**Hand-over after the visit: 100 W servo motor**

The customer makes servo drives and sells drive-and-motor sets through distributors and its own web shop. Its users build small dispensers, labellers and pick-and-place machines. It needs an AC servo motor for its smallest drive, 60,000 a year.

- Ratings: 100 W, 200 V class, 3,000 rpm; 0.32 N m continuous on a metal machine plate, 0.95 N m peak, 6,000 rpm top speed. The drive supplies three-phase PWM from 230 V. Winding insulation to IEC 60034-1.
- Feedback: absolute, 17 bits a turn. Turns must still be counted with the power off; the backup cell is in the cable.
- Machine side, fixed: 40 mm square flange, pilot 30 h7 x 3, two 4.3 mm holes for M4 on a 46 mm circle, on a diagonal. Shaft 8 h6, its tip 25 mm in front of the mounting face, with a 3 x 3 x 12.5 key and an M3 thread 6 deep. Pilot to shaft run-out 0.06 mm at most.
- Cables, fixed: the drive's JAE plugs, JN8FT04SJ1 (U, V, W, earth) and JN6FR07SM1 (5 V, cell, RS-485, screen).
- Room: at most 105 mm behind the mounting face and 45 mm from the axis on the plug side, plugs off. On the other three sides it stays within the flange, since motors stand in rows.
- Mass 0.55 kg at most, as many ride on moving axes.
- Shaft load 68 N radial at mid-length and 58 N axial, for 20,000 hours at rated speed.
- IP67 with plugs fitted, except where the shaft comes out.
- Returned motors go to a service bench, which must be able to change the feedback electronics without soldering.
- Works cost about 45 euros.

We have casting, moulding, press, machining, grinding, extrusion, sheet-metal, rubber, winding and electronics shops in house or close by, and the usual suppliers of bearings, magnets, optics, connectors and fasteners.

The designer's answer:

**What the shaft and the room ask for**

100 W at 3,000 rpm is 100 / 314 = 0.32 N m. The radial load acts 12.5 mm in front of the mounting face. With bearing centres 11.8 and 64 mm behind that face, the front bearing sees 68 x (1 + 24.3 / 52.2) = 100 N and the rear one 32 N. All of it must fit behind a 40 mm flange, so the stator can be about 34 mm across. The length goes first to the magnets, and the feedback has to be flat.

**Getting enough copper round a small tooth**

I choose ten poles and twelve teeth with one coil on each tooth, because the end turns are short. The stator is 34 outside, 20.7 in the bore and 34 long. With 1.0 T in the gap, the flux per pole is 0.637 x 1.0 T x 6.5 mm x 34 mm = 0.141 mWb. Four coils of 55 turns make a phase, and with a winding factor of 0.93 they link 0.029 Wb. That gives 3 x 5 x 0.029 / √2 = 0.31 N m per ampere, so with losses the rated torque takes about 1.1 A and the peak 3.3 A. At 6,000 rpm the back EMF is about 110 V between lines, which a 230 V drive can work against.

Fifty-five turns of 0.28 wire, 0.31 over the enamel, need 55 x 0.31² = 5.3 mm² on each side of a tooth. The room there is 5.5. In a one-piece stator a needle would have to lay them through 1.2 mm between the tooth shoes, with no hope of neat layers. So I split the stator into twelve segments, wind each one in the open, and slide them together by a rib and groove at the yoke. A progressive die interlocks the 0.5 mm sheets, so each tooth leaves the press as a finished stack of 68. The teeth are 2.7 wide: with a sine-shaped field, a tooth pitch gathers the flux of 4.0 mm at 1.0 T, which makes about 1.5 T in the tooth.

Each coil side lies in a hot-formed polyester liner, 0.25 thick, whose flap is folded over the coil after winding. Moulded PBT insulators cap the ends. The rear ones hold two pins for each coil, and a ring-shaped circuit board soldered on these 24 pins joins the coils in star. Twelve coils joined by hand would not suit the cost aim.

The rotor carries two bought neodymium rings, 20 x 16 x 18, instead of twenty loose magnets. At 6,000 rpm their hoop stress is only about 0.3 MPa, so they need no sleeve and the air gap can be 0.35. Twelve teeth and ten poles cog 60 times a turn, every 6 degrees, so the second ring is turned by 3. Steel and magnet grow differently with heat; dry lands centre the rings, and silicone 0.15 thick between the lands takes up the difference.

**A housing that is bored once**

An extruded frame would need its front wall and socket pad added or milled. A die-cast A380 frame has both from the tool. If the tool costs 60,000 euros, one year's motors carry it at 1 euro each, so the cost aim decides for casting. The stator seat, the front bearing's seat and the rear register are bored from the rear in one chucking. Two corner flutes make room for the M4 screws; a 7 mm head clears the casting by about 0.25 beside the flange.

The flange is a separate casting. Made in one with the frame it would save three screws and an O-ring, but the pilot would depend on a second chucking of the whole frame. Instead, a spigot on the flange enters the front bearing's own bore with 0.01 of play. That play, 0.02 in the bearing's seat and about 0.02 in the bearing add up to 0.05. The bracket's rim has another 0.04, which tilts the shaft: 0.01 + 0.04 x (65.5 + 13.3) / 52.2 = 0.07 of run-out at the pilot.

The frame is shrunk on the stator, 0.05 tight. Even if the stator did not give, that is 0.05 / 34 x 71,000 = 104 MPa in the aluminium, which yields at about 160; the thin flats see more, still to be worked out. At 110 C the frame outgrows the steel by about 0.03, and tolerances can use up the rest. Two beds of epoxy in the seat then hold the stator: 0.95 N m at 17 mm radius is only 56 N.

**Thrust and the encoder's gap**

The rear bearing, 6 x 17 x 6, is fixed in a cast bracket by a screwed-on retainer, because the encoder sits next to it. The front one, 9 x 20 x 6, floats and is pushed rearward by a 25 N wave washer. Rearward thrust therefore puts 58 + 25 = 83 N on the rear bearing. The C45 shaft sees 68 x 24.3 = 1,650 N mm at the front bearing, about 23 MPa, where notched C45 bears about 80 in fatigue.

A magnetic encoder with one period a turn would be cheaper, but it must split that period into 131,072 parts, next to a motor's stray field. A glass disc with 512 lines needs 256 parts a line. I take the disc, 19 mm across, between an LED in a moulded base and a photodiode array on the board, with 0.4 of gap. A small ring magnet on the same hub lets the board count turns from the cell, and a drawn steel cup shields it.

The disc is centred on the running shaft before its adhesive cures, which is cheaper than tight bores. The LED plugs into a socket under the board and the harness has its own plug, so the bench needs no soldering iron.

**Two sockets on one side**

Both bought receptacles face the same way. The power socket sits on the frame. Its U, V and W leads pass a rubber grommet and are soldered to terminals on the connection board; the earth lead loops round the bearing's hub to a ring tag on the bracket. The encoder socket stands on a tower moulded in one with the PBT cover, turned by 30 degrees. Its seven-wire harness drops through the tower and is folded once, long enough to plug in with the cover lying beside the motor. O-rings of 1 mm cord in 0.8 deep grooves close the flange, both sides of the bracket and the power socket; the encoder socket is bonded in.

**Order of assembly**

Wind the segments, join them on a mandrel, solder the board on and varnish. Shrink the frame over them at 160 C and cure the epoxy. Fit the power socket and solder its leads, then screw on the flange. The balanced rotor goes in from the rear, then the bracket with its bearing, encoder base, hub, disc and board. The cover follows, held by two long screws from behind, and the key goes in last. For service, the two cover screws open the encoder.

**Check against the note**

- Ratings: 0.32 and 0.95 N m by calculation, with little to spare at 1.1 A. A phase is 19 m of 0.28 wire, 5.3 ohm cold, so copper loss is 3 x 1.1² x 5.3 = 19 W cold and 26 W at 110 C. Continuous torque and temperature are to be tested.
- Insulation: to be tested.
- 17 bits and turn counting: provided for, but the turn sensor and the board's chips aren't in the model yet and must be added; accuracy to be tested.
- Machine faces: flange 40, pilot 30 x 3, holes 4.3 on 46, key and thread met; the shaft is 8 h6 over its first 21.5 mm and thicker behind that, from 0.5 before the pilot. The customer must agree to that step, or it moves back.
- Plugs: the bought receptacles mate with them; the seats I give them are to be checked against the connector maker's drawings. The power receptacle is rated 200 V and 3 A, which covers the 1.1 A, but its use at 230 V and at the 3.3 A peak is still to be cleared with the maker.
- Run-out: missed by the sum of plays, 0.07 against 0.06. The front bearing's seat and the bracket's rim need closer fits; to be tested.
- Room: met, 93.2 mm of 105 behind the face over the screw heads, 39.4 of 45 above the axis, and within 40 square elsewhere.
- Mass: met, 0.47 kg of 0.55.
- Bearing life: against 20,000 hours I estimate 23,000 for the rear bearing, at 0.56 x 32 + 1.48 x 83 = 141 N on a rating of 2,260 N, and 25,000 for the front one; radial and axial load together are to be tested.
- IP67: to be tested. The shaft opening has no oil seal.
- Service: met, nothing to unsolder. A new disc must be centred again and a new board aligned, so this is bench work and not field work.
- Cost: not costed; to be worked out against the 45 euros. Cast housings, interlocked stacks, ring magnets and the connection board serve it.

The weak spots still open are a winding that fits only if laid in neat layers, a stator that relies on epoxy when hot, and a glass disc in a product that travels by parcel. Release waits for a winding trial, a hot torque test and a drop test.

design.py (build123d, millimetres) builds the pieces and their assembly, and ends with product, the parts list, where each made piece names the folder of its shop programs. Its other words: bodies: what moves as one, the first standing still; joins: how the copies of a body hold; joints: a tree, each at 0 in the pose drawn; flexible: thin and springy; cables: drawn only; order: each copy with the way it comes from, and how far; show: about six seconds of the product at work; stands: false if it is held, hung or bolted down; mounted: what a wall, door or bench holds; set: formed after fitting; in_place: wound, tied or threaded where it sits; yearly: how many are made in a year; spec: the ratings, loads, sizes and flows of such a product; drives: what moves each axis; tools: tool points with their payload; tolerances: datums, sizes and fits that matter, by piece. Part 1 of 2:

FILE: design.py
"""AC servo motor, 100 W, 200 V, 3000 rpm, 40 mm flange, 17-bit absolute encoder, keyed and tapped shaft."""

import math

from build123d import *


# Pieces on the axis are drawn with z along it toward the rear and y toward the sockets.
# A name that ends in _AT is a distance behind the mounting face.

# ---- Screw holes
M2, M25, M3 = 2, 2.5, 3
PITCH = {M2: 0.4, M25: 0.45, M3: 0.5}
CLEAR = {M2: 2.4, M25: 2.9, M3: 3.4}
DRILL_POINT = 140
LEAD_IN = 0.3
CORE_DRAFT, CAST_R = 3, 0.8
PLASTIC_DRAFT = 1

# ---- Flange: 40 square, pilot 30 h7, two M4 clearance holes on a 46 circle
FLANGE, FLANGE_T, FLANGE_R, FLANGE_DRAFT = 40, 6, 3, 1
AXIS_HEIGHT = FLANGE / 2
PILOT_D, PILOT_H = 30, 3
RELIEF_D, RELIEF_DEEP = 36.4, 0.4
RELIEF_FOOT = 0.25  # a step below the mounting face keeps the cutter off the finished pilot
RECESS_D, RECESS_AT, RECESS_CHAMFER = 17, 2, 0.8
NECK_D = 9.6
MOUNT_PCD, MOUNT_D, MOUNT_ANGLE = 46, 4.3, 45
FLANGE_SCREW_R, FLANGE_SCREWS, NOTCH_D = 14.5, 3, 6
FLANGE_SCREW_AT, FLANGE_SCREW_L = 4.3, 6
SPIGOT_H, SPIGOT_PLAY = 2, 0.01  # H7/k6 in the front bearing's own bore; with the bearing's play the pilot runs within 0.05
FLANGE_ORING, FACE_GROOVE_W = 22, 1.5  # between the spigot and the flange screws
POCKET_R, POCKET_W, POCKET_ARC = 14.1, 2.4, 60  # cored between the flange screws
FLANGE_POCKET_DEEP, FRAME_POCKET_DEEP = 3.5, 4.5

# ---- Bearings, bore x outside x width
FRONT_BEARING = (9, 20, 6)  # 699
REAR_BEARING = (6, 17, 6)  # 606: 23,000 hours at 58 N of thrust on top of the preload
RING_SHARE, RING_GAP, SEAL_RECESS = 0.32, 0.1, 0.3
BALLS, BALL_SHARE, BALL_PLAY = 8, 0.28, 0.02  # balls and seals are one with the outer ring
FLOAT_PLAY = 0.02  # the front outer ring slides in its seat
FRONT_SEAT_D = FRONT_BEARING[1] + FLOAT_PLAY
WAVE_OD, WAVE_ID, WAVE_T, WAVE_HIGH = 19.6, 16.8, 0.25, 0.8  # as fitted, 1.7 high when free
WAVE_AT = FLANGE_T + SPIGOT_H
FRONT_BEARING_AT = WAVE_AT + WAVE_HIGH
REAR_BEARING_AT = 61

# ---- Stator: twelve dovetailed segments of interlocked laminations, 55 turns of 0.28 wire on each tooth
TEETH, LAYERS, LAMINATION_T = 12, 68, 0.5
STACK, STACK_AT = LAYERS * LAMINATION_T, 18
STATOR_D, STATOR_BORE = 34, 20.7
TOOTH_W, SHOE_W, SHOE_Y, YOKE_Y, SLOT_R = 2.7, 4.2, 10.9, 14.9, 0.4
RIB_R, RIB_D, RIB_PLAY, RIB_ANGLE = 16.2, 0.7, 0.02, 0.8  # rib and groove stand this far past the joint, so that they hold in tension
INTERLOCKS, INTERLOCK_D, INTERLOCK_H, INTERLOCK_PRESS = ((0, 11.8), (2.1, 15.85)), 0.9, 0.2, 0.01  # half-sheared pegs lock each sheet in the next
PEG_Y, PEG_D, PEG_L, PEG_PLAY = 15.5, 1, 1.4, 0.1
LINER_T, FLAP_PLAY = 0.25, 0.02  # the film closes all round each coil side
LINER_EDGE_Y = 10.2  # lip and flap lie side by side in the slot's mouth: copper is 1.5 of film from the iron, and 3 from the next coil
LINER_DRAFT, FLAP_OPEN = 2, 20  # as formed, before it is fitted
CAP_T, CAP_R, CAP_WALL_H, CAP_INNER_W, CAP_OUTER_R = 1.8, 0.4, 3.5, 5, 16.4
CAP_GATE_Y = 16  # a flat on the front insulator keeps its gate's stub off the frame
LINER_LAP = CAP_T - CAP_R  # onto each insulator: 1.5 of creepage to the stack's ends
CAP_REST_W, CAP_REST_H = 2, 4.2  # carries the connection board
CAP_PLAY = 0.15  # to the segment's edge and its pegs
WIRE_D, WRAP_H, WRAP_PLAY, COIL_EDGE = 0.31, 0.6, 0.06, 0.15  # over the enamel
COIL_PIN_R, COIL_PIN_D, COIL_PIN_L, COIL_PIN_DEEP = 15.5, 0.6, 4, 1.7
STAR_OD, STAR_ID, STAR_T, STAR_HOLE = 33.6, 21, 1.2, 0.9  # connection board
STAR_AT = STACK_AT + STACK + CAP_REST_H
TERMINAL, TERMINAL_T, TERMINAL_R = (2, 1.4, 1.2), 0.25, 12.7  # on the board's rear face only
TERMINAL_ANGLES = ((37.5, -52.5), (82.5, -90), (142.5, -127.5))  # U, V, W, each behind a coil of its own phase, and the way its lead enters
END_FILM_OD, END_FILM_ID, END_FILM_T = 32.6, 21, 0.25  # between the end turns and the frame's front wall
TAPE_W, TAPE_T, TAPE_AT = 6, 0.12, STACK_AT + STACK + 0.4  # between the coil pins and the frame's bore
TOOTH_ANGLE = 360 / TEETH

# ---- Rotor
MAGNET_D, MAGNET_BORE, MAGNET_L, MAGNET_ROWS, STAGGER = 20, 16, 18, 2, 3  # ten poles
MAGNET_AT = STACK_AT + (STACK - MAGNET_ROWS * MAGNET_L) / 2
# The core outgrows the rings by 0.007 in radius at 90 C. Beads of silicone adhesive, with room to bulge, take that up: under 20 MPa in rings that bear 75.
MAGNET_BOND, MAGNET_LAND, MAGNET_PLAY = 0.15, 1.5, 0.04  # the bond's thickness; dry lands centre both ends of each ring
CORE_BORE, CORE_PLAY, CORE_LIP_D, CORE_LIP = 10, 0.01, 18, 1  # a ground seat centres the core
KNURL_D, KNURL_L = 10.08, 13  # a straight knurl holds it and carries the torque; it is drawn smooth, at its crests
CORE_RELIEF = 5  # the bore clears the knurl under the first land, so that the core swells only in the adhesive's bed
TROUGH_D, TROUGH_DEEP = 14, CORE_LIP  # one in each end of the core takes the balancing putty, and holds it against the spin
CORE_AT, CORE_L = MAGNET_AT - CORE_LIP, MAGNET_ROWS * MAGNET_L + 2 * TROUGH_DEEP

# ---- Shaft: 8 h6 x 25, keyway 3 P9 x 1.8, M3 x 6 in the end
SHAFT_D, SHAFT_OUT, SHAFT_CHAMFER = 8, 25, 0.4
SEAL_LAND_D, SEAL_LAND_AT, SEAL_LAND_CONE = 8.9, -3.5, 1
COLLAR_D, WAIST_D, TAIL_D, TAIL_PLAY, SHAFT_END_AT = 11.5, 8, 5, 0.006, 72.8  # the tail is h5 in the hub's H6
REAR_SEAT_L, BEARING_PRESS = 5.7, 0.006  # k5; both bearings are C3, so that they keep play when pressed on and warm
KEY_W, KEY_L, KEY_CHAMFER, KEYWAY_L, KEYWAY_DEEP, KEY_ANGLE = 3, 12.5, 0.2, 14, 1.8, -52
KEYWAY_W = KEY_W - 0.02  # the middle of P9
END_THREAD_L, TAIL_THREAD_L = 6, 6.2

# ---- Frame
FRAME, FRAME_R, FRAME_DRAFT, BRACKET_AT = 38, 3.5, 0.7, 65
FRAME_L = BRACKET_AT - FLANGE_T
BAND, BAND_W, BAND_R = 38.2, 2, 3.6  # a raised band round the rear end, flush with the bracket
FLUTE_FACE, FLUTE_R, FLUTE_EDGE_R, FLUTE_END_AT = 13, 3, 1.2, 49.5  # room for the mounting screws and their key
GROOVE_Y, GROOVE_W, GROOVE_FLOOR, GROOVE_FROM_AT, GROOVE_TO_AT, GROOVE_DRAFT = 9.5, 2, 17.9, 10, 60, 5
PAD_Y, PAD_W, PAD_FROM_AT, PAD_TO_AT, PAD_R = BAND / 2, 30.8, 44.5, 64, 1.5
WINDOW_W, WINDOW_FROM_AT, WINDOW_TO_AT, WINDOW_R = 14.6, 51, 60.6, 2.2
GROMMET_SQUEEZE, GROMMET_SLOT, GROMMET_SLOT_AT = 0.04, (2, 1.3), 58.8  # fills the window, with a slot for each lead
FRONT_WALL, END_ROOM_D, REGISTER_D, REGISTER_AT = 7.7, 33, 34.4, 56.5
STATOR_SHRINK = 0.05  # the frame is shrunk on at 160 C, and presses the segments together
STATOR_BOND, STATOR_BED_W, STATOR_BEDS = 0.1, 5, (24, 41)  # beds of heat-curing epoxy hold the stator when the frame is hot; each begins so far behind the mounting face
FLANGE_THREAD_L, CORNER_THREAD_L, COVER_THREAD_L, SOCKET_THREAD_L = 5.1, 6.6, 4.7, 3.3

# ---- Rear bracket
BRACKET_T, BRACKET_DRAFT = 3, 1.5
COVER_AT = BRACKET_AT + BRACKET_T
CORNER_SCREW, CORNER_SCREW_L, CORNER_STEP = (-16.3, 14.6), 8, 0.8
FRONT_RIM_ID, RIM_H, RIM_PLAY = 30.4, 3.5, 0.04
REAR_RIM_D, REAR_RIM_ID = 32.6, 28.6
CORD, ORING_GROOVE_W, ORING_GROOVE_DEEP, ORING_LAND = 1, 1.3, 0.8, 1.1
FRAME_ORING, COVER_ORING = 32.5, 31
HUB_D, SHOULDER_HOLE, LOBE_D = 21, 14, 5.6
RETAINER_T, RETAINER_D, RETAINER_HOLE, RETAINER_EAR, RETAINER_SCREW_R, RETAINER_SCREW_L = 1.5, 20.6, 14.2, 6.2, 11, 5
REAR_SEAT_D = REAR_BEARING[1] + 0.02  # retaining compound keeps the ring from creeping in the warm seat; the retainer is its stop
HUB_H = BRACKET_AT - REAR_BEARING_AT
SEAT_FLOOR_Z = REAR_BEARING[2] - HUB_H
SINK_D, RETAINER_THREAD_L = 4.6, 4.2  # ISO 10642 M2
BOSS_D, BOSS_H = 7.2, 1
EARTH_R, EARTH_ANGLE, EARTH_TAIL_ANGLE = 12.8, 300, 188
TAG_HOLE, TAG_D, TAG_T, TAG_L, TAG_BARREL = 2.2, 4.2, 0.4, 8, (1.6, 4.4)  # crimped on the earth lead
LEAD_D, HARNESS_D = 0.9, 0.5  # AWG 26 and AWG 32 with ETFE insulation

# ---- Encoder, all of it
HUB_SLEEVE_D, HUB_FLANGE_D, HUB_FLANGE_T, HUB_NECK_D, HUB_BORE_L, HUB_SINK_D, HUB_SCREW_Z = 7.5, 10, 1, 7, 6, 5.3, 8.5
ENCODER_HUB_AT = REAR_BEARING_AT + REAR_BEARING[2]
DISC_D, DISC_T, DISC_AT, TRACK_R = 19, 1, 76, 8  # the tracks face the rear; the finest has 512 lines, 0.098 apart
DISC_PLAY = 0.2  # room to centre the tracks on the running shaft, within 0.003, before the adhesive is cured
TURN_MAGNET_D, TURN_MAGNET_T, TURN_MAGNET_PLAY, TURN_SENSOR_R = 10, 1.5, 0.06, 7
BASE_D, BASE_T, BASE_HOLE = 28.4, 1.5, 8.4
BASE_GATE_Y = 13.4  # a flat on the rim keeps the gate's stub off the bracket
POST_R, POST_ANGLE, POST, POST_BORE, BOARD_SCREW_L = 12, 45, (4, 6.5), 2.5, 16  # two screws pass through board and posts into the bracket
REST_ANGLE, REST_D = 135, 3
BOARD_D, BOARD_T, BOARD_AT, BOARD_CENTRE_HOLE = 30, 1.2, 79.4, 5  # the hub screw is reached through the middle
BOARD_SCREW_HOLE = 2.7  # the board shifts by 0.35 each way, to set the grating over the tracks
LED_D, LED_H, LED_BORE, LED_CHIP_Z, LED_SEAT, LED_LEAD, LED_PITCH, LED_LEAD_R, LED_HOLE = 5.4, 2.9, 5, 0.6, 1.3, 0.5, 2.54, 12.4, 0.9
LENS_EDGE, LENS_H = 0.3, 1.9  # its beam, 5 across and parallel within 1.5 degrees, covers the grating and blurs a line by 0.02
LED_WALL, LED_WALL_H, LED_PLAY, LED_GUIDE_H = 0.9, 3, 0.2, 4.5
LED_SOCKET, LED_SOCKET_DEEP, LED_SOCKET_TAIL = (5.08, 2.54, 4.2), 3.2, 2
SENSOR_W, SENSOR_L, SENSOR_T, GRATING_W, GRATING_L, OPTICAL_GAP = 6, 4.4, 1.5, 3.2, 2.4, 0.4  # the gap takes up the parts' scatter and the shaft's end play, and needs no setting
HEADER, HEADER_Y, HEADER_WALL, PLUG_IN, PLUG_OUT, PLUG_H, PLUG_PITCH = (9, 4.25, 2.9), 10.8, 0.5, 3, 2, 2.8, 1  # JST SH, 7 ways
SHIELD_D, SHIELD_T, SHIELD_H, SHIELD_R = 32.2, 0.5, 16.5, 2.5
SHIELD_WINDOW, SHIELD_WINDOW_AT, SHIELD_WINDOW_R = (10, 5), 79.7, 1.2  # larger than the cover's passage, so that the wires bear on plastic only

# ---- Encoder cover, one moulding with its tower
COVER, COVER_L, COVER_R, COVER_EDGE_R, COVER_DRAFT = 38.6, 22.5, 2.2, 1, 0.6
COVER_BORE, COVER_FLOOR, COVER_BORE_DRAFT = 32.8, 2, 0.6
RELIEF_CORNER, RELIEF_L, RELIEF_R, RELIEF_HEAD_D = (-14.7, 11.7), 9.6, 1, 5.3
RELIEF_DRAFT = 3  # core and cavity shut on each other along the reliefs' edges
COVER_SCREW, COVER_SCREW_L, COVER_BOSS_D, COVER_BOSS_H = (-11.2, 16.1), 30, 5.6, 0.6
IDLE_BOSS_D, IDLE_NOTCH_W, IDLE_NOTCH_DEEP = 4.4, 6.4, 1.8  # the two bosses without a screw stand in notches of the rear edge
COVER_HOLE_D = 3.1  # at the front, where its core pins are widest
CORING, CORING_SIZE, CORING_R = (-16.4, 13.6), (2.4, 7.6), 1  # from the rear, behind each relief

# ---- Encoder tower: a step, and on it a head that is turned; a name that ends in _Y is a height above the axis
TOWER_Y, TOWER_DRAFT, BLEND_R = 18.5, 0.7, 1.2  # the sizes of step and head hold at TOWER_Y, just under the cover's top
STEP, STEP_AT, STEP_Y, STEP_R, STEP_EDGE_R = (22, 19.6), 79.2, 25.6, 1.5, 0.6
HEAD, HEAD_AT, HEAD_Y, HEAD_R, HEAD_EDGE_R, HEAD_ANGLE = (13.2, 21.8), 78.7, 34, 2.4, 0.3, 30
SHOULDER, SHOULDER_DOWN = 0.4, 3  # the rear half of the head's ends stands out by this, up to so far below its top
INSERT_PITCH, INSERT_D, INSERT_L, INSERT_DEEP = (8, 17), 3, 4, 4.4  # for the plug's screws
SEAT, SEAT_DEEP = (9.2, 11.6), 1.8
SLIT, SLIT_PITCH = (4, 1.2), 12.6  # one at each end of the seat
HEAD_CORE_D, HEAD_CORE_DEEP = 2.2, 8  # the slits, and a pin under each insert, core the head out this deep
PASSAGE, PASSAGE_R = (7.2, 3.3), 1.2  # from the well under the socket down into the cover; the harness plug passes it edge first
# A lifter would hollow the step from inside. Here it is cored from the rear, round a web that holds the passage
HOLLOW, HOLLOW_Y, HOLLOW_R, HOLLOW_FRONT, WEB_WALL = (16, 5.8), 21, 1.2, 2, 0.9

# ---- Encoder socket: JAE JN6CR07PM4 receptacle with 7 crimp contacts, for the drive's cable with its JN6FR07SM1 plug
SIGNAL_SHROUD, SIGNAL_SHROUD_H, SHROUD_WALL, SHROUD_R = (7.2, 9.5), 7.2, 0.85, 0.5
SIGNAL_FLANGE, SIGNAL_FLANGE_T = (8.8, 11.2), 1.6
SIGNAL_NECK, SIGNAL_PLAY, SIGNAL_FLOOR = 1.2, 0.2, 1.6
SIGNAL_PITCH, SIGNAL_ROWS, SIGNAL_PIN_D, SIGNAL_PIN_H = 2, (1.1, -0.5), 0.6, 5.9
SIGNAL_BARREL = (0.9, 2.4)
POLARISER = 0.8  # the rib in each shroud stands this far off the wall

# ---- Power socket: JAE JN8AT04NJ1 receptacle with 4 crimp contacts, for the drive's cable with its JN8FT04SJ1 plug
POWER_AT, POWER_BASE, POWER_H, POWER_R, POWER_EDGE_R = 53.8, (17.4, 27.2), 4.9, 2, 0.3
POWER_SCREW_Y, LOBE_R, POWER_SINK_D, POWER_GRIP, SOCKET_SCREW_L = 11.1, 5, 5.7, 2.4, 5
PLUG_HOLE_PITCH, PLUG_HOLE_D = (12.6, 22.2), 2.1
PLUG_NUT_L, PLUG_NUT_Z = 3, 3.4  # an M2 nut lies under each of these holes
POWER_SHROUD, POWER_SHROUD_H, MOAT_W, MOAT_DEEP = (7, 14.6), 9, 1, 0.9
POWER_FLOOR, CHANNEL, CHANNEL_X, CHANNEL_H = 3.7, (7.2, 1.8), 2.5, 2.4  # each contact and its lead lie in a channel of their own
POWER_SEAL, POWER_SEAL_R = (14.9, 16.6), 3  # the O-ring's centre line
POWER_PITCH, POWER_PIN_D, POWER_PIN_H, EARTH_PIN_H = 3.3, 1, 7, 7.8  # the earth pin meets first
POWER_BARREL, POWER_BARREL_Z = (1.4, 2.7), 1.3  # grips conductor and insulation, and points to the rear


# ---- Helpers
def polar(r, angle):
    return r * math.cos(math.radians(angle)), r * math.sin(math.radians(angle))


def slope(angle):
    return math.tan(math.radians(angle))


def pinwheel(point, count=4):
    """A point and its like, turned evenly about the axis."""
    r, angle = math.hypot(*point), math.degrees(math.atan2(point[1], point[0]))
    return [polar(r, angle + 360 * k / count) for k in range(count)]


def corners(pitch):
    return [(i * pitch[0] / 2, j * pitch[1] / 2) for i in (-1, 1) for j in (-1, 1)]


def level(z):
    return Plane.XY.offset(z)


def half_section(points):
    """A section of (radius, z) to revolve about z."""
    with BuildSketch(Plane.XZ) as section:
        with BuildLine():
            Polyline(points, close=True)
        make_face()
    return section.sketch


def discs(plane, d, points=((0, 0),)):
    with BuildSketch(plane) as sketch:
        with Locations(*points):
            Circle(d / 2)
    return sketch.sketch


def oblong(plane, size, r, grow=0.0, at=(0, 0), angle=0):
    """A rounded rectangle, larger all round by grow."""
    with BuildSketch(plane) as sketch:
        with Locations(at):
            RectangleRounded(size[0] + 2 * grow, size[1] + 2 * grow, r, rotation=angle)
    return sketch.sketch


def drilled_depth(d, thread):
    return thread + 1.6 * PITCH[d]


def tapped(d, thread):
    """A blind tapped hole that goes from z = 0 toward -z."""
    core, deep = (d - PITCH[d]) / 2, drilled_depth(d, thread)
    with BuildPart() as hole:
        revolve(half_section([(0, 0), (d / 2, 0), (d / 2, -thread), (core, -thread), (core, -deep), (0, -deep - core / slope(DRILL_POINT / 2))]), Axis.Z)
    return hole.part


def top_plane(y, z):
    """Looks up toward the sockets: its x lies along the motor's axis and its y across."""
    return Plane(origin=(0, y, z), x_dir=(0, 0, 1), z_dir=(0, 1, 0))


def cored_pockets(z, deep, stock=0.0):
    """Three pockets between the flange screws, from the face at z toward the front."""
    with BuildPart() as pockets:
        with BuildSketch(level(z + stock)):
            for k in range(FLANGE_SCREWS):
                with BuildLine(mode=Mode.PRIVATE) as path:
                    CenterArc((0, 0), POCKET_R, 90 + (k + 0.5) * 360 / FLANGE_SCREWS - POCKET_ARC / 2, POCKET_ARC)
                SlotArc(path.edges()[0], POCKET_W + 2 * stock * slope(CORE_DRAFT))
        extrude(amount=-deep - stock, taper=CORE_DRAFT)
        fillet(pockets.edges().group_by(Axis.Z)[0], CAST_R)
    return pockets.part


def corner_reliefs(z):
    """Room for the four bracket screws."""
    with BuildSketch(mode=Mode.PRIVATE) as one:
        with Locations(RELIEF_CORNER):
            RectangleRounded(FRAME / 3, FRAME / 3, RELIEF_R, align=(Align.MAX, Align.MIN))
        with Locations(CORNER_SCREW):
            Circle(RELIEF_HEAD_D / 2)
    with BuildSketch(level(z)) as reliefs:
        with PolarLocations(0, 4):
            add(one.sketch)
    return reliefs.sketch


MOUNT_HOLES = pinwheel(polar(MOUNT_PCD / 2, MOUNT_ANGLE), 2)
FLANGE_HOLES = pinwheel((0, FLANGE_SCREW_R), FLANGE_SCREWS)
CORNER_HOLES = pinwheel(CORNER_SCREW)
COVER_HOLES, IDLE_BOSSES = pinwheel(COVER_SCREW)[::2], pinwheel(COVER_SCREW)[1::2]
RETAINER_HOLES = pinwheel((RETAINER_SCREW_R, 0), 2)
EARTH_HOLE = polar(EARTH_R, EARTH_ANGLE)
POSTS = pinwheel(polar(POST_R, POST_ANGLE), 2)
RESTS = pinwheel(polar(POST_R, REST_ANGLE), 2)
LED_LEADS = [(side * LED_PITCH / 2, -LED_LEAD_R) for side in (-1, 1)]
CAP_PINS = [polar(COIL_PIN_R, 90 + side * TOOTH_ANGLE / 4) for side in (-1, 1)]
COIL_PINS = [polar(COIL_PIN_R, 90 + (k + side / 4) * TOOTH_ANGLE) for k in range(TEETH) for side in (-1, 1)]
POWER_SCREWS = [(0, side * POWER_SCREW_Y) for side in (-1, 1)]
POWER_PINS = [(0, (1.5 - k) * POWER_PITCH) for k in range(4)]  # U, V, W, earth
SIGNAL_PINS = [(SIGNAL_ROWS[k % 2], (k - 3) * SIGNAL_PITCH / 2) for k in range(7)]


# ---- Castings
def flange_plate(front, rear):
    with BuildPart() as plate:
        extrude(oblong(level(rear), (FLANGE, FLANGE), FLANGE_R), front - rear, taper=FLANGE_DRAFT)
    return plate.part


def make_flange():
    spigot = (FRONT_SEAT_D - SPIGOT_PLAY) / 2
    with BuildPart() as flange:
        add(flange_plate(0, FLANGE_T))
        extrude(discs(level(0), RELIEF_D), RELIEF_DEEP, mode=Mode.SUBTRACT)
        revolve(half_section([(0, -PILOT_H), (PILOT_D / 2 - LEAD_IN, -PILOT_H), (PILOT_D / 2, LEAD_IN - PILOT_H), (PILOT_D / 2, 0),
                              (PILOT_D / 2 + RELIEF_FOOT, 0), (PILOT_D / 2 + RELIEF_FOOT, RELIEF_DEEP), (0, RELIEF_DEEP)]), Axis.Z)
        revolve(half_section([(0, FLANGE_T), (spigot, FLANGE_T), (spigot, WAVE_AT - LEAD_IN), (spigot - LEAD_IN, WAVE_AT), (0, WAVE_AT)]), Axis.Z)
        revolve(half_section([(0, -PILOT_H), (RECESS_D / 2 + RECESS_CHAMFER, -PILOT_H), (RECESS_D / 2, RECESS_CHAMFER - PILOT_H), (RECESS_D / 2, RECESS_AT),
                              (NECK_D / 2, RECESS_AT), (NECK_D / 2, WAVE_AT), (0, WAVE_AT)]), Axis.Z, mode=Mode.SUBTRACT)
        add(cored_pockets(FLANGE_T, FLANGE_POCKET_DEEP), mode=Mode.SUBTRACT)
        with BuildSketch(level(FLANGE_T)):  # O-ring groove
            Circle((FLANGE_ORING + CORD + FACE_GROOVE_W) / 2)
            Circle((FLANGE_ORING + CORD - FACE_GROOVE_W) / 2, mode=Mode.SUBTRACT)
        extrude(amount=-ORING_GROOVE_DEEP, mode=Mode.SUBTRACT)
        extrude(discs(level(0), MOUNT_D, MOUNT_HOLES), FLANGE_T, mode=Mode.SUBTRACT)
        extrude(discs(level(FLANGE_SCREW_AT), NOTCH_D, FLANGE_HOLES), -FLANGE_SCREW_AT - PILOT_H, mode=Mode.SUBTRACT)
        extrude(discs(level(0), CLEAR[M3], FLANGE_HOLES), FLANGE_T, mode=Mode.SUBTRACT)
    return flange.part


def frame_outside(stock=0.0):
    """The frame as its die forms it outside, with stock on both ends; z = 0 is its front face."""
    flute_end, pad_l = FLUTE_END_AT - FLANGE_T, PAD_TO_AT - PAD_FROM_AT
    shrink = (FRAME_L - flute_end) * slope(FRAME_DRAFT)
    with BuildPart() as frame:
        extrude(oblong(level(FRAME_L), (FRAME, FRAME), FRAME_R), flute_end - FRAME_L, taper=FRAME_DRAFT)
        extrude(oblong(level(FRAME_L - BAND_W), (BAND, BAND), BAND_R), BAND_W + stock)
        with BuildSketch(level(flute_end)):
            RectangleRounded(FRAME - 2 * shrink, FRAME - 2 * shrink, FRAME_R - shrink)
            with PolarLocations(0, 2):
                with Locations((FLUTE_FACE, FLUTE_FACE)):
                    RectangleRounded(FRAME, FRAME, FLUTE_R, align=Align.MIN, mode=Mode.SUBTRACT)
            fillet([v for v in vertices() if v.X * v.Y > 0 and max(abs(v.X), abs(v.Y)) > FRAME / 2 - 1], FLUTE_EDGE_R)
        extrude(amount=-flute_end - stock, taper=FRAME_DRAFT)
        with BuildSketch(top_plane(PAD_Y, PAD_FROM_AT - FLANGE_T)):  # the power socket's pad, stepped round the upper flute
            Rectangle(pad_l, PAD_W, align=(Align.MIN, Align.CENTER))
            with Locations((0, FLUTE_FACE - FLUTE_EDGE_R)):
                Rectangle(FLUTE_END_AT - PAD_FROM_AT + LEAD_IN, PAD_W, align=Align.MIN, mode=Mode.SUBTRACT)
            fillet(vertices(), PAD_R / 2)
        extrude(amount=-1)
        for side in (-1, 1):
            floor = Plane(origin=(side * GROOVE_FLOOR, 0, (GROOVE_FROM_AT + GROOVE_TO_AT) / 2 - FLANGE_T), x_dir=(0, 0, 1), z_dir=(side, 0, 0))
            with BuildSketch(floor.offset(GROOVE_W)):
                with Locations((0, -GROOVE_Y), (0, GROOVE_Y)):
                    Rectangle(GROOVE_TO_AT - GROOVE_FROM_AT, GROOVE_W + GROOVE_W * slope(GROOVE_DRAFT))
            extrude(amount=-GROOVE_W, taper=GROOVE_DRAFT, mode=Mode.SUBTRACT)
    return frame.part


def frame_window(grow=0.0):
    plane = top_plane(PAD_Y, (WINDOW_FROM_AT + WINDOW_TO_AT) / 2 - FLANGE_T)
    with BuildPart() as window:
        extrude(oblong(plane, (WINDOW_TO_AT - WINDOW_FROM_AT, WINDOW_W), WINDOW_R + grow, grow), STATOR_D / 2 - PAD_Y - 2.5, taper=CORE_DRAFT)
    return window.part


def grommet_slots():
    with BuildPart() as slots:
        with BuildSketch(top_plane(PAD_Y, GROMMET_SLOT_AT - FLANGE_T)):
            with Locations(*POWER_PINS):
                SlotOverall(*GROMMET_SLOT)
        extrude(amount=-PAD_Y / 2)
    return slots.part


def make_lead_grommet():
    """Sits on the stator, and keeps the leads and their contacts off the frame; drawn where it lies in the frame."""
    with BuildPart() as grommet:
        add(frame_window(GROMMET_SQUEEZE))
        extrude(discs(level(0), STATOR_D), FRAME_L, mode=Mode.SUBTRACT)
        add(grommet_slots(), mode=Mode.SUBTRACT)
    return grommet.part


def frame_bore():
    """From the rear: register, stator seat with the beds of its adhesive, room for the end windings, front bearing seat."""
    seat, stator = FRONT_SEAT_D / 2, (STATOR_D - STATOR_SHRINK) / 2
    shoulder, register = STACK_AT - FLANGE_T, REGISTER_AT - FLANGE_T
    bed = [(stator, STATOR_BED_W), (stator + STATOR_BOND, STATOR_BED_W - LEAD_IN), (stator + STATOR_BOND, LEAD_IN), (stator, 0)]
    return [(REGISTER_D / 2 + LEAD_IN, FRAME_L), (REGISTER_D / 2, FRAME_L - 2 * LEAD_IN), (REGISTER_D / 2, register), (stator, register - 1),
            *[(r, at - FLANGE_T + z) for at in reversed(STATOR_BEDS) for r, z in bed], (stator, shoulder),
            (END_ROOM_D / 2, shoulder), (END_ROOM_D / 2, FRONT_WALL), (seat + LEAD_IN, FRONT_WALL), (seat, FRONT_WALL - LEAD_IN), (seat, LEAD_IN), (seat + LEAD_IN, 0)]


def make_frame():
    with BuildPart() as frame:
        add(frame_outside())
        revolve(half_section([(0, FRAME_L), *frame_bore(), (0, 0)]), Axis.Z, mode=Mode.SUBTRACT)
        add(frame_window(), mode=Mode.SUBTRACT)
        add(cored_pockets(FRONT_WALL, FRAME_POCKET_DEEP), mode=Mode.SUBTRACT)
        with Locations(*[Location((x, y, 0), (180, 0, 0)) for x, y in FLANGE_HOLES]):
            add(tapped(M3, FLANGE_THREAD_L), mode=Mode.SUBTRACT)
        with Locations(*[(x, y, FRAME_L) for x, y in CORNER_HOLES]):
            add(tapped(M25, CORNER_THREAD_L), mode=Mode.SUBTRACT)
        with Locations(*[(x, y, FRAME_L) for x, y in COVER_HOLES]):
            add(tapped(M25, COVER_THREAD_L), mode=Mode.SUBTRACT)
        with Locations(top_plane(PAD_Y, POWER_AT - FLANGE_T)):
            with Locations(*POWER_SCREWS):
                add(tapped(M25, SOCKET_THREAD_L), mode=Mode.SUBTRACT)
    return frame.part


def sealed_rim(d, bore, foot, way):
    """A spigot's outside with its O-ring groove, from its foot to its tip; bore is what it enters."""
    r, root = d / 2, bore / 2 - ORING_GROOVE_DEEP
    steps = [(r, 0), (r, ORING_LAND), (root, ORING_LAND), (root, ORING_LAND + ORING_GROOVE_W), (r, ORING_LAND + ORING_GROOVE_W), (r, RIM_H - LEAD_IN), (r - LEAD_IN, RIM_H)]
    return [(x, foot + way * z) for x, z in steps]


def bracket_hub(height):
    with BuildPart() as hub:
        with BuildSketch():
            Circle(HUB_D / 2)
            SlotCenterToCenter(2 * RETAINER_SCREW_R, LOBE_D)
        extrude(amount=-height, taper=CORE_DRAFT)
        extrude(discs(level(0), BOSS_D, [*POSTS, EARTH_HOLE]), -BOSS_H, taper=CORE_DRAFT)
    return hub.part


def make_bracket():
    seat, inside = REAR_SEAT_D / 2, RIM_H * slope(CORE_DRAFT)
    with BuildPart() as bracket:
        extrude(oblong(level(0), (BAND, BAND), BAND_R), BRACKET_T, taper=BRACKET_DRAFT)
        extrude(corner_reliefs(BRACKET_T), -CORNER_STEP, mode=Mode.SUBTRACT)
        revolve(half_section([*sealed_rim(REGISTER_D - RIM_PLAY, REGISTER_D, 0, -1), (FRONT_RIM_ID / 2 + inside, -RIM_H), (FRONT_RIM_ID / 2, 0)]), Axis.Z)
        revolve(half_section([*sealed_rim(REAR_RIM_D, COVER_BORE, BRACKET_T, 1), (REAR_RIM_ID / 2 + LEAD_IN, BRACKET_T + RIM_H),
                              (REAR_RIM_ID / 2, BRACKET_T + RIM_H - LEAD_IN), (REAR_RIM_ID / 2, BRACKET_T)]), Axis.Z)
        add(bracket_hub(HUB_H))
        revolve(half_section([(0, -HUB_H), (seat + LEAD_IN, -HUB_H), (seat, LEAD_IN - HUB_H), (seat, SEAT_FLOOR_Z),
                              (SHOULDER_HOLE / 2, SEAT_FLOOR_Z), (SHOULDER_HOLE / 2, BRACKET_T), (0, BRACKET_T)]), Axis.Z, mode=Mode.SUBTRACT)
        with Locations(*[Location((x, y, -HUB_H), (180, 0, 0)) for x, y in RETAINER_HOLES]):
            add(tapped(M2, RETAINER_THREAD_L), mode=Mode.SUBTRACT)
        extrude(discs(level(0), CLEAR[M25], [*CORNER_HOLES, *COVER_HOLES]), BRACKET_T, mode=Mode.SUBTRACT)
        extrude(discs(level(-BOSS_H), M2, [*POSTS, EARTH_HOLE]), BOSS_H + BRACKET_T, mode=Mode.SUBTRACT)
    return bracket.part


def retainer_outline():
    with BuildSketch() as outline:
        Circle(RETAINER_D / 2)
        SlotCenterToCenter(2 * RETAINER_SCREW_R, RETAINER_EAR)
        fillet([v for v in outline.vertices() if abs(v.X) < RETAINER_D / 2], RETAINER_T)
    return outline.sketch


def make_retainer():
    with BuildPart() as retainer:
        extrude(retainer_outline(), RETAINER_T)
        Hole(RETAINER_HOLE / 2)
        with Locations(*[(x, y, RETAINER_T) for x, y in RETAINER_HOLES]):
            CounterSinkHole(CLEAR[M2] / 2, SINK_D / 2, counter_sink_angle=90)
    return retainer.part


# ---- Stator
def lamination_outline():
    edge = slope(TOOTH_ANGLE / 2)
    with BuildSketch() as outline:
        Polygon((-SHOE_W / 2, STATOR_BORE / 3), (SHOE_W / 2, STATOR_BORE / 3), (SHOE_W / 2, SHOE_Y), (TOOTH_W / 2, SHOE_Y), (TOOTH_W / 2, YOKE_Y), (YOKE_Y * edge, YOKE_Y),
                (STATOR_D * edge, STATOR_D), (-STATOR_D * edge, STATOR_D), (-YOKE_Y * edge, YOKE_Y), (-TOOTH_W / 2, YOKE_Y), (-TOOTH_W / 2, SHOE_Y), (-SHOE_W / 2, SHOE_Y), align=None)
        fillet([v for v in outline.vertices() if math.isclose(abs(v.X), TOOTH_W / 2)], SLOT_R)
        Circle(STATOR_D / 2, mode=Mode.INTERSECT)
        Circle(STATOR_BORE / 2, mode=Mode.SUBTRACT)
        with Locations(polar(RIB_R, 90 + TOOTH_ANGLE / 2 + RIB_ANGLE)):
            Circle((RIB_D - RIB_PLAY) / 2)
        with Locations(polar(RIB_R, 90 - TOOTH_ANGLE / 2 + RIB_ANGLE)):
            Circle(RIB_D / 2, mode=Mode.SUBTRACT)
    return outline.sketch


def make_lamination():
    with BuildPart() as lamination:
        extrude(lamination_outline(), LAMINATION_T, dir=(0, 0, 1))
        with Locations((0, PEG_Y)):
            Hole(PEG_D / 2)
        extrude(discs(level(LAMINATION_T), INTERLOCK_D + INTERLOCK_PRESS, INTERLOCKS), INTERLOCK_H)
        extrude(discs(level(0), INTERLOCK_D, INTERLOCKS), INTERLOCK_H, mode=Mode.SUBTRACT)
    return lamination.part


def slots():
    """The room on both sides of a tooth, and beside its shoe."""
    with BuildSketch() as room:
        with Locations(*[(side * (TOOTH_W + STATOR_D) / 2, (SHOE_Y + YOKE_Y) / 2) for side in (-1, 1)]):
            RectangleRounded(STATOR_D, YOKE_Y - SHOE_Y, SLOT_R)
        with Locations(*[(side * (SHOE_W + STATOR_D) / 2, SHOE_Y) for side in (-1, 1)]):
            Rectangle(STATOR_D, YOKE_Y - SHOE_Y)
    return room.sketch


def within_segment(y, gap):
    """Half the segment's width at y, less a gap to its edge."""
    return y * slope(TOOTH_ANGLE / 2) - gap / math.cos(math.radians(TOOTH_ANGLE / 2))


def liner_path():
    """The film's middle line: lip, shoe, tooth, yoke, flap."""
    half = LINER_T / 2
    tooth, shoe, yoke = TOOTH_W / 2 + half, SHOE_Y + half, YOKE_Y - half
    flap, lip = FLAP_PLAY + half, 2 * FLAP_PLAY + 3 * half
    return [(within_segment(LINER_EDGE_Y, lip), LINER_EDGE_Y), (within_segment(shoe, lip), shoe), (tooth, shoe), (tooth, yoke),
            (within_segment(yoke, flap), yoke), (within_segment(LINER_EDGE_Y, flap), LINER_EDGE_Y)]


def creased_film(path, lap=LINER_LAP):
    with BuildPart() as film:
        with BuildSketch(level(-lap)):
            with BuildLine():
                FilletPolyline(*path, radius=SLOT_R - LINER_T / 2)
            trace(line_width=LINER_T)
        extrude(amount=STACK + 2 * lap, dir=(0, 0, 1))
    return film.part


def make_slot_liner():
    """Its flap stands open for winding, and is then folded over the coil."""
    return creased_film(liner_path())


COIL_FROM, COIL_TO, COIL_CORE, COIL_GAP = SHOE_Y + LINER_T, YOKE_Y - LINER_T, TOOTH_W + 2 * LINER_T, FLAP_PLAY + LINER_T


def cap_wall(width):
    inner, outer = within_segment(COIL_TO, CAP_PLAY), within_segment(STATOR_D, CAP_PLAY)
    with BuildSketch() as wall:
        Polygon((-inner, COIL_TO), (inner, COIL_TO), (outer, STATOR_D), (-outer, STATOR_D), align=None)
        Circle(CAP_OUTER_R, mode=Mode.INTERSECT)
        Rectangle(width, 2 * STATOR_D, mode=Mode.INTERSECT)
        with Locations(*[polar(RIB_R, 90 + side * (TOOTH_ANGLE / 2 - RIB_ANGLE)) for side in (-1, 1)]):  # the neighbour's rib slides past
            Circle(RIB_D / 2 + CAP_PLAY, mode=Mode.SUBTRACT)
    return wall.sketch


def insulator():
    """Caps one end of a tooth: a saddle for the turns between two walls, and a peg."""
    with BuildPart() as cap:
        with Locations((0, COIL_FROM, 0)):
            Box(COIL_CORE, COIL_TO - COIL_FROM, CAP_T, align=(Align.CENTER, Align.MIN, Align.MIN))
        fillet(cap.edges().filter_by(Axis.Y).group_by(Axis.Z)[-1], CAP_R)
        with BuildSketch():
            Rectangle(CAP_INNER_W, COIL_FROM, align=(Align.CENTER, Align.MIN))
            Circle(STATOR_BORE / 2, mode=Mode.SUBTRACT)
        extrude(amount=CAP_WALL_H)
        extrude(cap_wall(STATOR_D), CAP_WALL_H, dir=(0, 0, 1))
        extrude(slots(), LINER_LAP, mode=Mode.SUBTRACT)
        extrude(discs(level(0), PEG_D - PEG_PLAY, [(0, PEG_Y)]), -PEG_L)
    return cap.part


def make_front_insulator():
    with BuildPart() as cap:
        add(insulator())
        split(bisect_by=top_plane(CAP_GATE_Y, 0), keep=Keep.BOTTOM)
    return cap.part


def interlock_reliefs():
    """Room for the last sheet's pegs; the one on the yoke is open to the rim."""
    with BuildPart() as reliefs:
        with BuildSketch():
            with Locations(*INTERLOCKS):
                Circle((INTERLOCK_D + CAP_PLAY) / 2)
            with Locations(INTERLOCKS[-1]):
                Rectangle(INTERLOCK_D + CAP_PLAY, INTERLOCK_D, align=(Align.CENTER, Align.MIN))
        extrude(amount=INTERLOCK_H + CAP_PLAY)
    return reliefs.part


def make_rear_insulator():
    """Also holds the coil's two pins, and carries the connection board."""
    with BuildPart() as cap:
        add(insulator())
        extrude(cap_wall(CAP_REST_W).moved(Pos(0, 0, CAP_WALL_H)), CAP_REST_H - CAP_WALL_H, dir=(0, 0, 1), taper=CORE_DRAFT)
        extrude(discs(level(CAP_WALL_H), COIL_PIN_D, CAP_PINS), -COIL_PIN_DEEP, mode=Mode.SUBTRACT)
        add(interlock_reliefs(), mode=Mode.SUBTRACT)
    return cap.part


def make_coil():
    """Both ends are wrapped round the pins; the turns are drawn as one body"""
    core, wrap_z = (COIL_CORE, STACK + 2 * CAP_T), STACK + CAP_WALL_H

    def across(y):
        return Plane(origin=(0, y, STACK / 2), x_dir=(1, 0, 0), z_dir=(0, 1, 0))

    with BuildPart() as coil:
        edges = [(COIL_FROM, COIL_EDGE), (COIL_FROM + COIL_EDGE, 0), (COIL_TO - COIL_EDGE, 0), (COIL_TO, COIL_EDGE)]  # they clear the liner's creases
        builds = [(y, within_segment(y, COIL_GAP) - COIL_CORE / 2 - edge) for y, edge in edges]
        loft([oblong(across(y), core, CAP_R + build, build) for y, build in builds], ruled=True)
        loft([oblong(across(y), core, CAP_R + edge, edge) for y, edge in edges], ruled=True, mode=Mode.SUBTRACT)
        with Locations(*[(x, y, wrap_z) for x, y in CAP_PINS]):
            Box(WIRE_D, COIL_PIN_R - COIL_TO + 2 * WIRE_D, WIRE_D, align=(Align.CENTER, Align.MAX, Align.MIN))
        extrude(discs(level(wrap_z), COIL_PIN_D + 2 * WIRE_D, CAP_PINS), WRAP_H)
        extrude(discs(level(wrap_z), COIL_PIN_D + WRAP_PLAY, CAP_PINS), WRAP_H, mode=Mode.SUBTRACT)
    return coil.part


def make_coil_pin():
    with BuildPart() as pin:
        extrude(discs(level(0), COIL_PIN_D), COIL_PIN_L)
    return pin.part


def make_connection_board():
    with BuildPart() as board:
        extrude(discs(level(0), STAR_OD), STAR_T)
        Hole(STAR_ID / 2)
        extrude(discs(level(0), STAR_HOLE, COIL_PINS), STAR_T, mode=Mode.SUBTRACT)
    return board.part


def make_lead_terminal():
    """A fork along x: the lead is clipped between its prongs, and then soldered."""
    length, width, height = TERMINAL
    with BuildPart() as terminal:
        Box(length, width, height, align=(Align.CENTER, Align.CENTER, Align.MIN))
        with Locations((0, 0, TERMINAL_T)):
            Box(length, width - 2 * TERMINAL_T, height, align=(Align.CENTER, Align.CENTER, Align.MIN), mode=Mode.SUBTRACT)
    return terminal.part


def make_end_film():
    return ring(END_FILM_OD, END_FILM_ID, END_FILM_T)


def make_tape():
    return ring(STAR_OD + 2 * TAPE_T, STAR_OD + 0.02, TAPE_W)


# ---- Rotor
def shaft_outline():
    """(radius, z) from the tip to the tail; z = 0 lies in the mounting face."""
    tip, land, front, core = SHAFT_D / 2, SEAL_LAND_D / 2, (FRONT_BEARING[0] + BEARING_PRESS) / 2, (CORE_BORE - CORE_PLAY) / 2
    rear, tail = (REAR_BEARING[0] + BEARING_PRESS) / 2, (TAIL_D - TAIL_PLAY) / 2
    collar, core_end, seat_end = FRONT_BEARING_AT + FRONT_BEARING[2], CORE_AT + CORE_L - TROUGH_DEEP, REAR_BEARING_AT + REAR_SEAT_L
    return [(tip - SHAFT_CHAMFER, -SHAFT_OUT), (tip, SHAFT_CHAMFER - SHAFT_OUT), (tip, SEAL_LAND_AT), (land, SEAL_LAND_AT + SEAL_LAND_CONE), (land, WAVE_AT), (front, WAVE_AT + LEAD_IN),
            (front, collar), (COLLAR_D / 2, collar), (COLLAR_D / 2, MAGNET_AT), (KNURL_D / 2, MAGNET_AT), (KNURL_D / 2, MAGNET_AT + KNURL_L), (core, MAGNET_AT + KNURL_L),
            (core, core_end - 1), (core - LEAD_IN, core_end), (WAIST_D / 2, core_end), (WAIST_D / 2, REAR_BEARING_AT),
            (rear, REAR_BEARING_AT), (rear, seat_end - LEAD_IN), (rear - LEAD_IN / 2, seat_end), (tail, seat_end), (tail, SHAFT_END_AT - LEAD_IN), (tail - LEAD_IN, SHAFT_END_AT)]


def make_shaft():
    with BuildPart() as shaft:
        revolve(half_section([(0, -SHAFT_OUT), *shaft_outline(), (0, SHAFT_END_AT)]), Axis.Z)
        with BuildSketch(top_plane(SHAFT_D / 2, -SHAFT_OUT)):
            SlotOverall(2 * KEYWAY_L, KEYWAY_W)
        extrude(amount=-KEYWAY_DEEP, mode=Mode.SUBTRACT)
        with Locations(Location((0, 0, -SHAFT_OUT), (180, 0, 0))):
            add(tapped(M3, END_THREAD_L), mode=Mode.SUBTRACT)
        with Locations((0, 0, SHAFT_END_AT)):
            add(tapped(M25, TAIL_THREAD_L), mode=Mode.SUBTRACT)
    return shaft.part


def make_key():
    with BuildPart() as key:
        Box(KEY_W, KEY_W, KEY_L, align=(Align.CENTER, Align.MIN, Align.MIN))
        chamfer(key.edges(), KEY_CHAMFER)
    return key.part

def core_outline():
    """(radius, z) from the lip to the far end: for each ring a land, the bed of its adhesive, and a land."""
    land, bed = (MAGNET_BORE - MAGNET_PLAY) / 2, MAGNET_BORE / 2 - MAGNET_BOND
    beds = [(CORE_LIP + k * MAGNET_L + MAGNET_LAND, CORE_LIP + (k + 1) * MAGNET_L - MAGNET_LAND) for k in range(MAGNET_ROWS)]
    return [(CORE_LIP_D / 2, 0), (CORE_LIP_D / 2, CORE_LIP), (land, CORE_LIP),
            *[point for start, end in beds for point in ((land, start), (bed, start + LEAD_IN), (bed, end - LEAD_IN), (land, end))], (land, CORE_L - LEAD_IN), (land - LEAD_IN, CORE_L)]


def make_rotor_core():
    bore, trough, grip = CORE_BORE / 2, TROUGH_D / 2, TROUGH_DEEP + CORE_RELIEF
    with BuildPart() as core:
        revolve(half_section([(bore + LEAD_IN, TROUGH_DEEP), (trough, TROUGH_DEEP), (trough, 0), *core_outline(),
                              (trough, CORE_L), (trough, CORE_L - TROUGH_DEEP), (bore, CORE_L - TROUGH_DEEP), (bore, grip), (bore + LEAD_IN, grip - LEAD_IN)]), Axis.Z)
    return core.part


def ring(outside, bore, length, edge=0.0):
    with BuildPart() as part:
        extrude(discs(level(0), outside), length)
        Hole(bore / 2)
        if edge:
            chamfer(part.edges().filter_by(GeomType.CIRCLE), edge)
    return part.part


def make_magnet_ring():
    return ring(MAGNET_D, MAGNET_BORE, MAGNET_L, LEAD_IN)


def ball_track(bearing):
    """Radius of the ball circle, and of a ball."""
    bore, outside, _ = bearing
    return (bore + outside) / 4, BALL_SHARE * (outside - bore) / 2


def make_inner_ring(bearing):
    bore, outside, width = bearing
    with BuildPart() as inner:
        add(ring(bore + RING_SHARE * (outside - bore), bore, width, LEAD_IN / 2))
        with Locations((0, 0, width / 2)):
            Torus(*ball_track(bearing), mode=Mode.SUBTRACT)
    return inner.part


def make_outer_ring(bearing):
    bore, outside, width = bearing
    (track, ball), shoulders = ball_track(bearing), RING_SHARE * (outside - bore)
    with BuildPart() as outer:
        add(ring(outside, outside - shoulders, width, LEAD_IN / 2))
        with Locations((0, 0, width / 2)):
            with PolarLocations(track, BALLS):
                Sphere(ball - BALL_PLAY)
        for z in (SEAL_RECESS, width - 2 * SEAL_RECESS):
            extrude(discs(level(z), outside - shoulders), SEAL_RECESS)
            extrude(discs(level(z), bore + shoulders + 2 * RING_GAP), SEAL_RECESS, mode=Mode.SUBTRACT)
    return outer.part


def make_wave_washer():
    def wave(radius):
        rise = (WAVE_HIGH - WAVE_T) / 2
        return Edge.make_spline([(*polar(radius, a), rise + rise * math.cos(math.radians(3 * a))) for a in range(0, 360, 10)], periodic=True)

    with BuildPart() as washer:
        extrude(Face.make_surface_from_curves(wave(WAVE_ID / 2), wave(WAVE_OD / 2)), amount=WAVE_T, dir=(0, 0, 1))
    return washer.part


# ---- Encoder
HUB_SEAT = DISC_AT - ENCODER_HUB_AT
HUB_L = HUB_SEAT + DISC_T + TURN_MAGNET_T
HUB_FLANGE_Z = HUB_SEAT - HUB_FLANGE_T


def make_encoder_hub():
    with BuildPart() as hub:
        revolve(half_section([(TAIL_D / 2 + LEAD_IN, 0), (HUB_SLEEVE_D / 2, 0), (HUB_SLEEVE_D / 2, HUB_FLANGE_Z), (HUB_FLANGE_D / 2, HUB_FLANGE_Z), (HUB_FLANGE_D / 2, HUB_SEAT),
                              (HUB_NECK_D / 2, HUB_SEAT), (HUB_NECK_D / 2, HUB_L - LEAD_IN), (HUB_NECK_D / 2 - LEAD_IN, HUB_L), (HUB_SINK_D / 2, HUB_L), (HUB_SINK_D / 2, HUB_SCREW_Z),
                              (CLEAR[M25] / 2, HUB_SCREW_Z), (CLEAR[M25] / 2, HUB_BORE_L), (TAIL_D / 2, HUB_BORE_L), (TAIL_D / 2, LEAD_IN)]), Axis.Z)
    return hub.part


def make_code_disc():
    return ring(DISC_D, HUB_NECK_D + DISC_PLAY, DISC_T, 0.1)


def make_turn_magnet():
    return ring(TURN_MAGNET_D, HUB_NECK_D + TURN_MAGNET_PLAY, TURN_MAGNET_T, 0.15)


POST_H, LED_AT = BOARD_AT - COVER_AT, COVER_AT + BASE_T + LED_SEAT


def post_bores():
    with BuildPart() as bores:
        extrude(discs(level(0), POST_BORE, POSTS), POST_H, taper=PLASTIC_DRAFT / 2)
    return bores.part


def make_encoder_base():
    cradle, between = LED_D + LED_PLAY, LED_PITCH - LED_LEAD - LED_PLAY
    with BuildPart() as base:
        extrude(discs(level(0), BASE_D), BASE_T)
        split(bisect_by=top_plane(BASE_GATE_Y, 0), keep=Keep.BOTTOM)
        with BuildSketch(level(BASE_T)):
            with PolarLocations(POST_R, 2, POST_ANGLE):
                SlotOverall(*POST[::-1], rotation=90)
            with Locations(*RESTS):
                Circle(REST_D / 2)
        extrude(amount=POST_H - BASE_T, taper=PLASTIC_DRAFT / 2)
        with BuildSketch(level(BASE_T)):  # the LED's cradle, open toward the rim for its leads
            with Locations((0, -TRACK_R)):
                Circle(cradle / 2 + LED_WALL)
                Circle(cradle / 2, mode=Mode.SUBTRACT)
                Rectangle(LED_PITCH + 2 * LED_LEAD, cradle, align=(Align.CENTER, Align.MAX), mode=Mode.SUBTRACT)
        extrude(amount=LED_WALL_H)
        with BuildSketch(level(BASE_T)):  # the LED's seat
            with Locations((0, (cradle + LED_WALL) / 2 - TRACK_R)):
                Rectangle(between, LED_LEAD_R - TRACK_R + (cradle + LED_WALL) / 2, align=(Align.CENTER, Align.MAX))
        extrude(amount=LED_SEAT)
        with BuildSketch(level(BASE_T)):  # holds the leads in line with their socket
            with Locations((0, -LED_LEAD_R)):
                Rectangle(between, LED_LEAD + LED_PLAY)
            with Locations((0, -LED_LEAD_R - (LED_LEAD + LED_PLAY) / 2)):
                Rectangle(LED_PITCH + 2 * LED_LEAD, LED_WALL, align=(Align.CENTER, Align.MAX))
        extrude(amount=LED_GUIDE_H, taper=PLASTIC_DRAFT / 2)
        extrude(discs(level(0), BASE_HOLE), BASE_T, mode=Mode.SUBTRACT)
        add(post_bores(), mode=Mode.SUBTRACT)
    return base.part


def make_led():
    """A can that stands on z = 0, with its chip in the lens's focus; its leads are formed outward and up to their socket."""
    reach, rise = LED_LEAD_R - TRACK_R, BOARD_AT - LED_SOCKET[2] + LED_SOCKET_DEEP - LED_AT
    with BuildPart() as led:
        extrude(discs(level(0), LED_D), LED_H)
        extrude(discs(level(LED_CHIP_Z), LED_BORE), LED_H, mode=Mode.SUBTRACT)
        for x, _ in LED_LEADS:
            with BuildSketch(Plane.YZ.offset(x - LED_LEAD / 2)):
                with BuildLine():
                    FilletPolyline((0, 0), (0, LED_LEAD / 2 - LED_SEAT), (-reach, LED_LEAD / 2 - LED_SEAT), (-reach, rise), radius=LED_LEAD)
                trace(line_width=LED_LEAD)
            extrude(amount=LED_LEAD, dir=(1, 0, 0))
    return led.part


def make_lens():
    with BuildPart() as lens:
        with BuildSketch(Plane.XZ):
            with BuildLine():
                Polyline((0, LENS_H), (0, 0), (LED_D / 2, 0), (LED_D / 2, LENS_EDGE))
                TangentArc((0, LENS_H), (LED_D / 2, LENS_EDGE), tangent=(1, 0))
            make_face()
        revolve(axis=Axis.Z)
    return lens.part


def make_led_socket():
    """Hangs under the board at z = 0."""
    ways = [(x, 0) for x, _ in LED_LEADS]
    with BuildPart() as socket:
        Box(*LED_SOCKET, align=(Align.CENTER, Align.CENTER, Align.MAX))
        extrude(discs(level(0), LED_LEAD, ways), LED_SOCKET_TAIL)
        for grow, deep, taper in ((0, LED_SOCKET_DEEP + LEAD_IN, 0), (2 * LED_LEAD, LED_LEAD, 45)):  # contacts and their funnels
            with BuildSketch(level(-LED_SOCKET[2])):
                with Locations(*ways):
                    Rectangle(LED_LEAD + grow, LED_LEAD + grow)
            extrude(amount=deep, taper=taper, mode=Mode.SUBTRACT)
    return socket.part


def make_photo_array():
    """Hangs under the board at z = 0, with its fixed grating toward the disc."""
    with BuildPart() as sensor:
        extrude(oblong(level(0), (SENSOR_W, SENSOR_L), LEAD_IN), -SENSOR_T)
        extrude(oblong(level(0), (GRATING_W, GRATING_L), 0.1), DISC_AT + DISC_T + OPTICAL_GAP - BOARD_AT)
    return sensor.part


def make_encoder_board():
    with BuildPart() as board:
        extrude(discs(level(0), BOARD_D), BOARD_T)
        for d, points in ((BOARD_SCREW_HOLE, POSTS), (BOARD_CENTRE_HOLE, [(0, 0)]), (LED_HOLE, LED_LEADS)):
            extrude(discs(level(0), d, points), BOARD_T, mode=Mode.SUBTRACT)
    return board.part


PLUG_NOSE = (HEADER[0] - 2 * HEADER_WALL, PLUG_IN, HEADER[2] - 2 * HEADER_WALL)


def make_header():
    with BuildPart() as header:
        Box(*HEADER, align=(Align.CENTER, Align.CENTER, Align.MIN))
        with Locations((0, HEADER[1] / 2, HEADER[2] / 2)):
            Box(*PLUG_NOSE, align=(Align.CENTER, Align.MAX, Align.CENTER), mode=Mode.SUBTRACT)
    return header.part


def make_plug():
    with BuildPart() as plug:
        Box(*PLUG_NOSE, align=(Align.CENTER, Align.MAX, Align.CENTER))
        Box(PLUG_NOSE[0], PLUG_OUT, PLUG_H, align=(Align.CENTER, Align.MIN, Align.CENTER))
    return plug.part


SHIELD_AT = COVER_AT + COVER_L - COVER_FLOOR  # its closed end


def shield_form(inset, height=SHIELD_H):
    with BuildPart() as form:
        extrude(discs(level(-inset), SHIELD_D - 2 * inset), inset - height)
        fillet(form.edges().sort_by(Axis.Z)[-1], SHIELD_R - inset)
    return form.part


def make_shield():
    with BuildPart() as shield:
        add(shield_form(0))
        add(shield_form(SHIELD_T), mode=Mode.SUBTRACT)
        extrude(oblong(top_plane(0, SHIELD_WINDOW_AT - SHIELD_AT), SHIELD_WINDOW, SHIELD_WINDOW_R), SHIELD_D, mode=Mode.SUBTRACT)
    return shield.part


def cover_room():
    """What the mould's core forms inside the cover."""
    with BuildPart() as room:
        extrude(discs(level(0), COVER_BORE), COVER_L - COVER_FLOOR, taper=COVER_BORE_DRAFT)
        fillet(room.edges().filter_by(GeomType.CIRCLE).sort_by(Axis.Z)[-1], COVER_FLOOR)
        revolve(half_section([(0, 0), (COVER_BORE / 2 + LEAD_IN, 0), (COVER_BORE / 2 - LEAD_IN, 4 * LEAD_IN), (0, 4 * LEAD_IN)]), Axis.Z)
        extrude(discs(level(0), COVER_HOLE_D, pinwheel(COVER_SCREW)), COVER_L - COVER_FLOOR, taper=COVER_BORE_DRAFT)
    return room.part


def cover_reliefs():
    with BuildPart() as reliefs:
        extrude(corner_reliefs(0), RELIEF_L, taper=RELIEF_DRAFT)
    return reliefs.part


def head_plane(y):
    return top_plane(y, HEAD_AT - COVER_AT).rotated((0, HEAD_ANGLE, 0))


def tower():
    """Step and head, blended into the cover's top."""
    roof, foot = top_plane(COVER / 2, 0).rotated((COVER_DRAFT, 0, 0)), top_plane(TOWER_Y, STEP_AT - COVER_AT)
    with BuildPart() as tower:
        extrude(oblong(roof, (3 * COVER_L, COVER), COVER_R), -COVER_FLOOR)
        extrude(oblong(foot, STEP, STEP_R), STEP_Y - TOWER_Y, taper=TOWER_DRAFT)
        fillet(tower.edges().group_by(Axis.Y)[-1], STEP_EDGE_R)
        extrude(oblong(head_plane(TOWER_Y), HEAD, HEAD_R), HEAD_Y - TOWER_Y, taper=TOWER_DRAFT)
        fillet(tower.edges().group_by(Axis.Y)[-1], HEAD_EDGE_R)
        fillet([edge for face in tower.faces().filter_by(roof) for wire in face.inner_wires() for edge in wire.edges()], BLEND_R)
        extrude(oblong(head_plane(TOWER_Y), (HEAD[0] / 2, HEAD[1] + 2 * SHOULDER), HEAD_R, at=(HEAD[0] / 4 - SHOULDER / 2, 0)), HEAD_Y - SHOULDER_DOWN - TOWER_Y, taper=TOWER_DRAFT)
        with BuildSketch(top_plane(0, 0)):  # ends at the cover's mouth and at its rear face
            Rectangle(COVER_L - 2 * COVER_EDGE_R, COVER - 4 * COVER_R, align=(Align.MIN, Align.CENTER))
            Rectangle(COVER_L, STEP[1] + 2 * BLEND_R, align=(Align.MIN, Align.CENTER))
        extrude(amount=2 * HEAD_Y, mode=Mode.INTERSECT)
    return tower.part
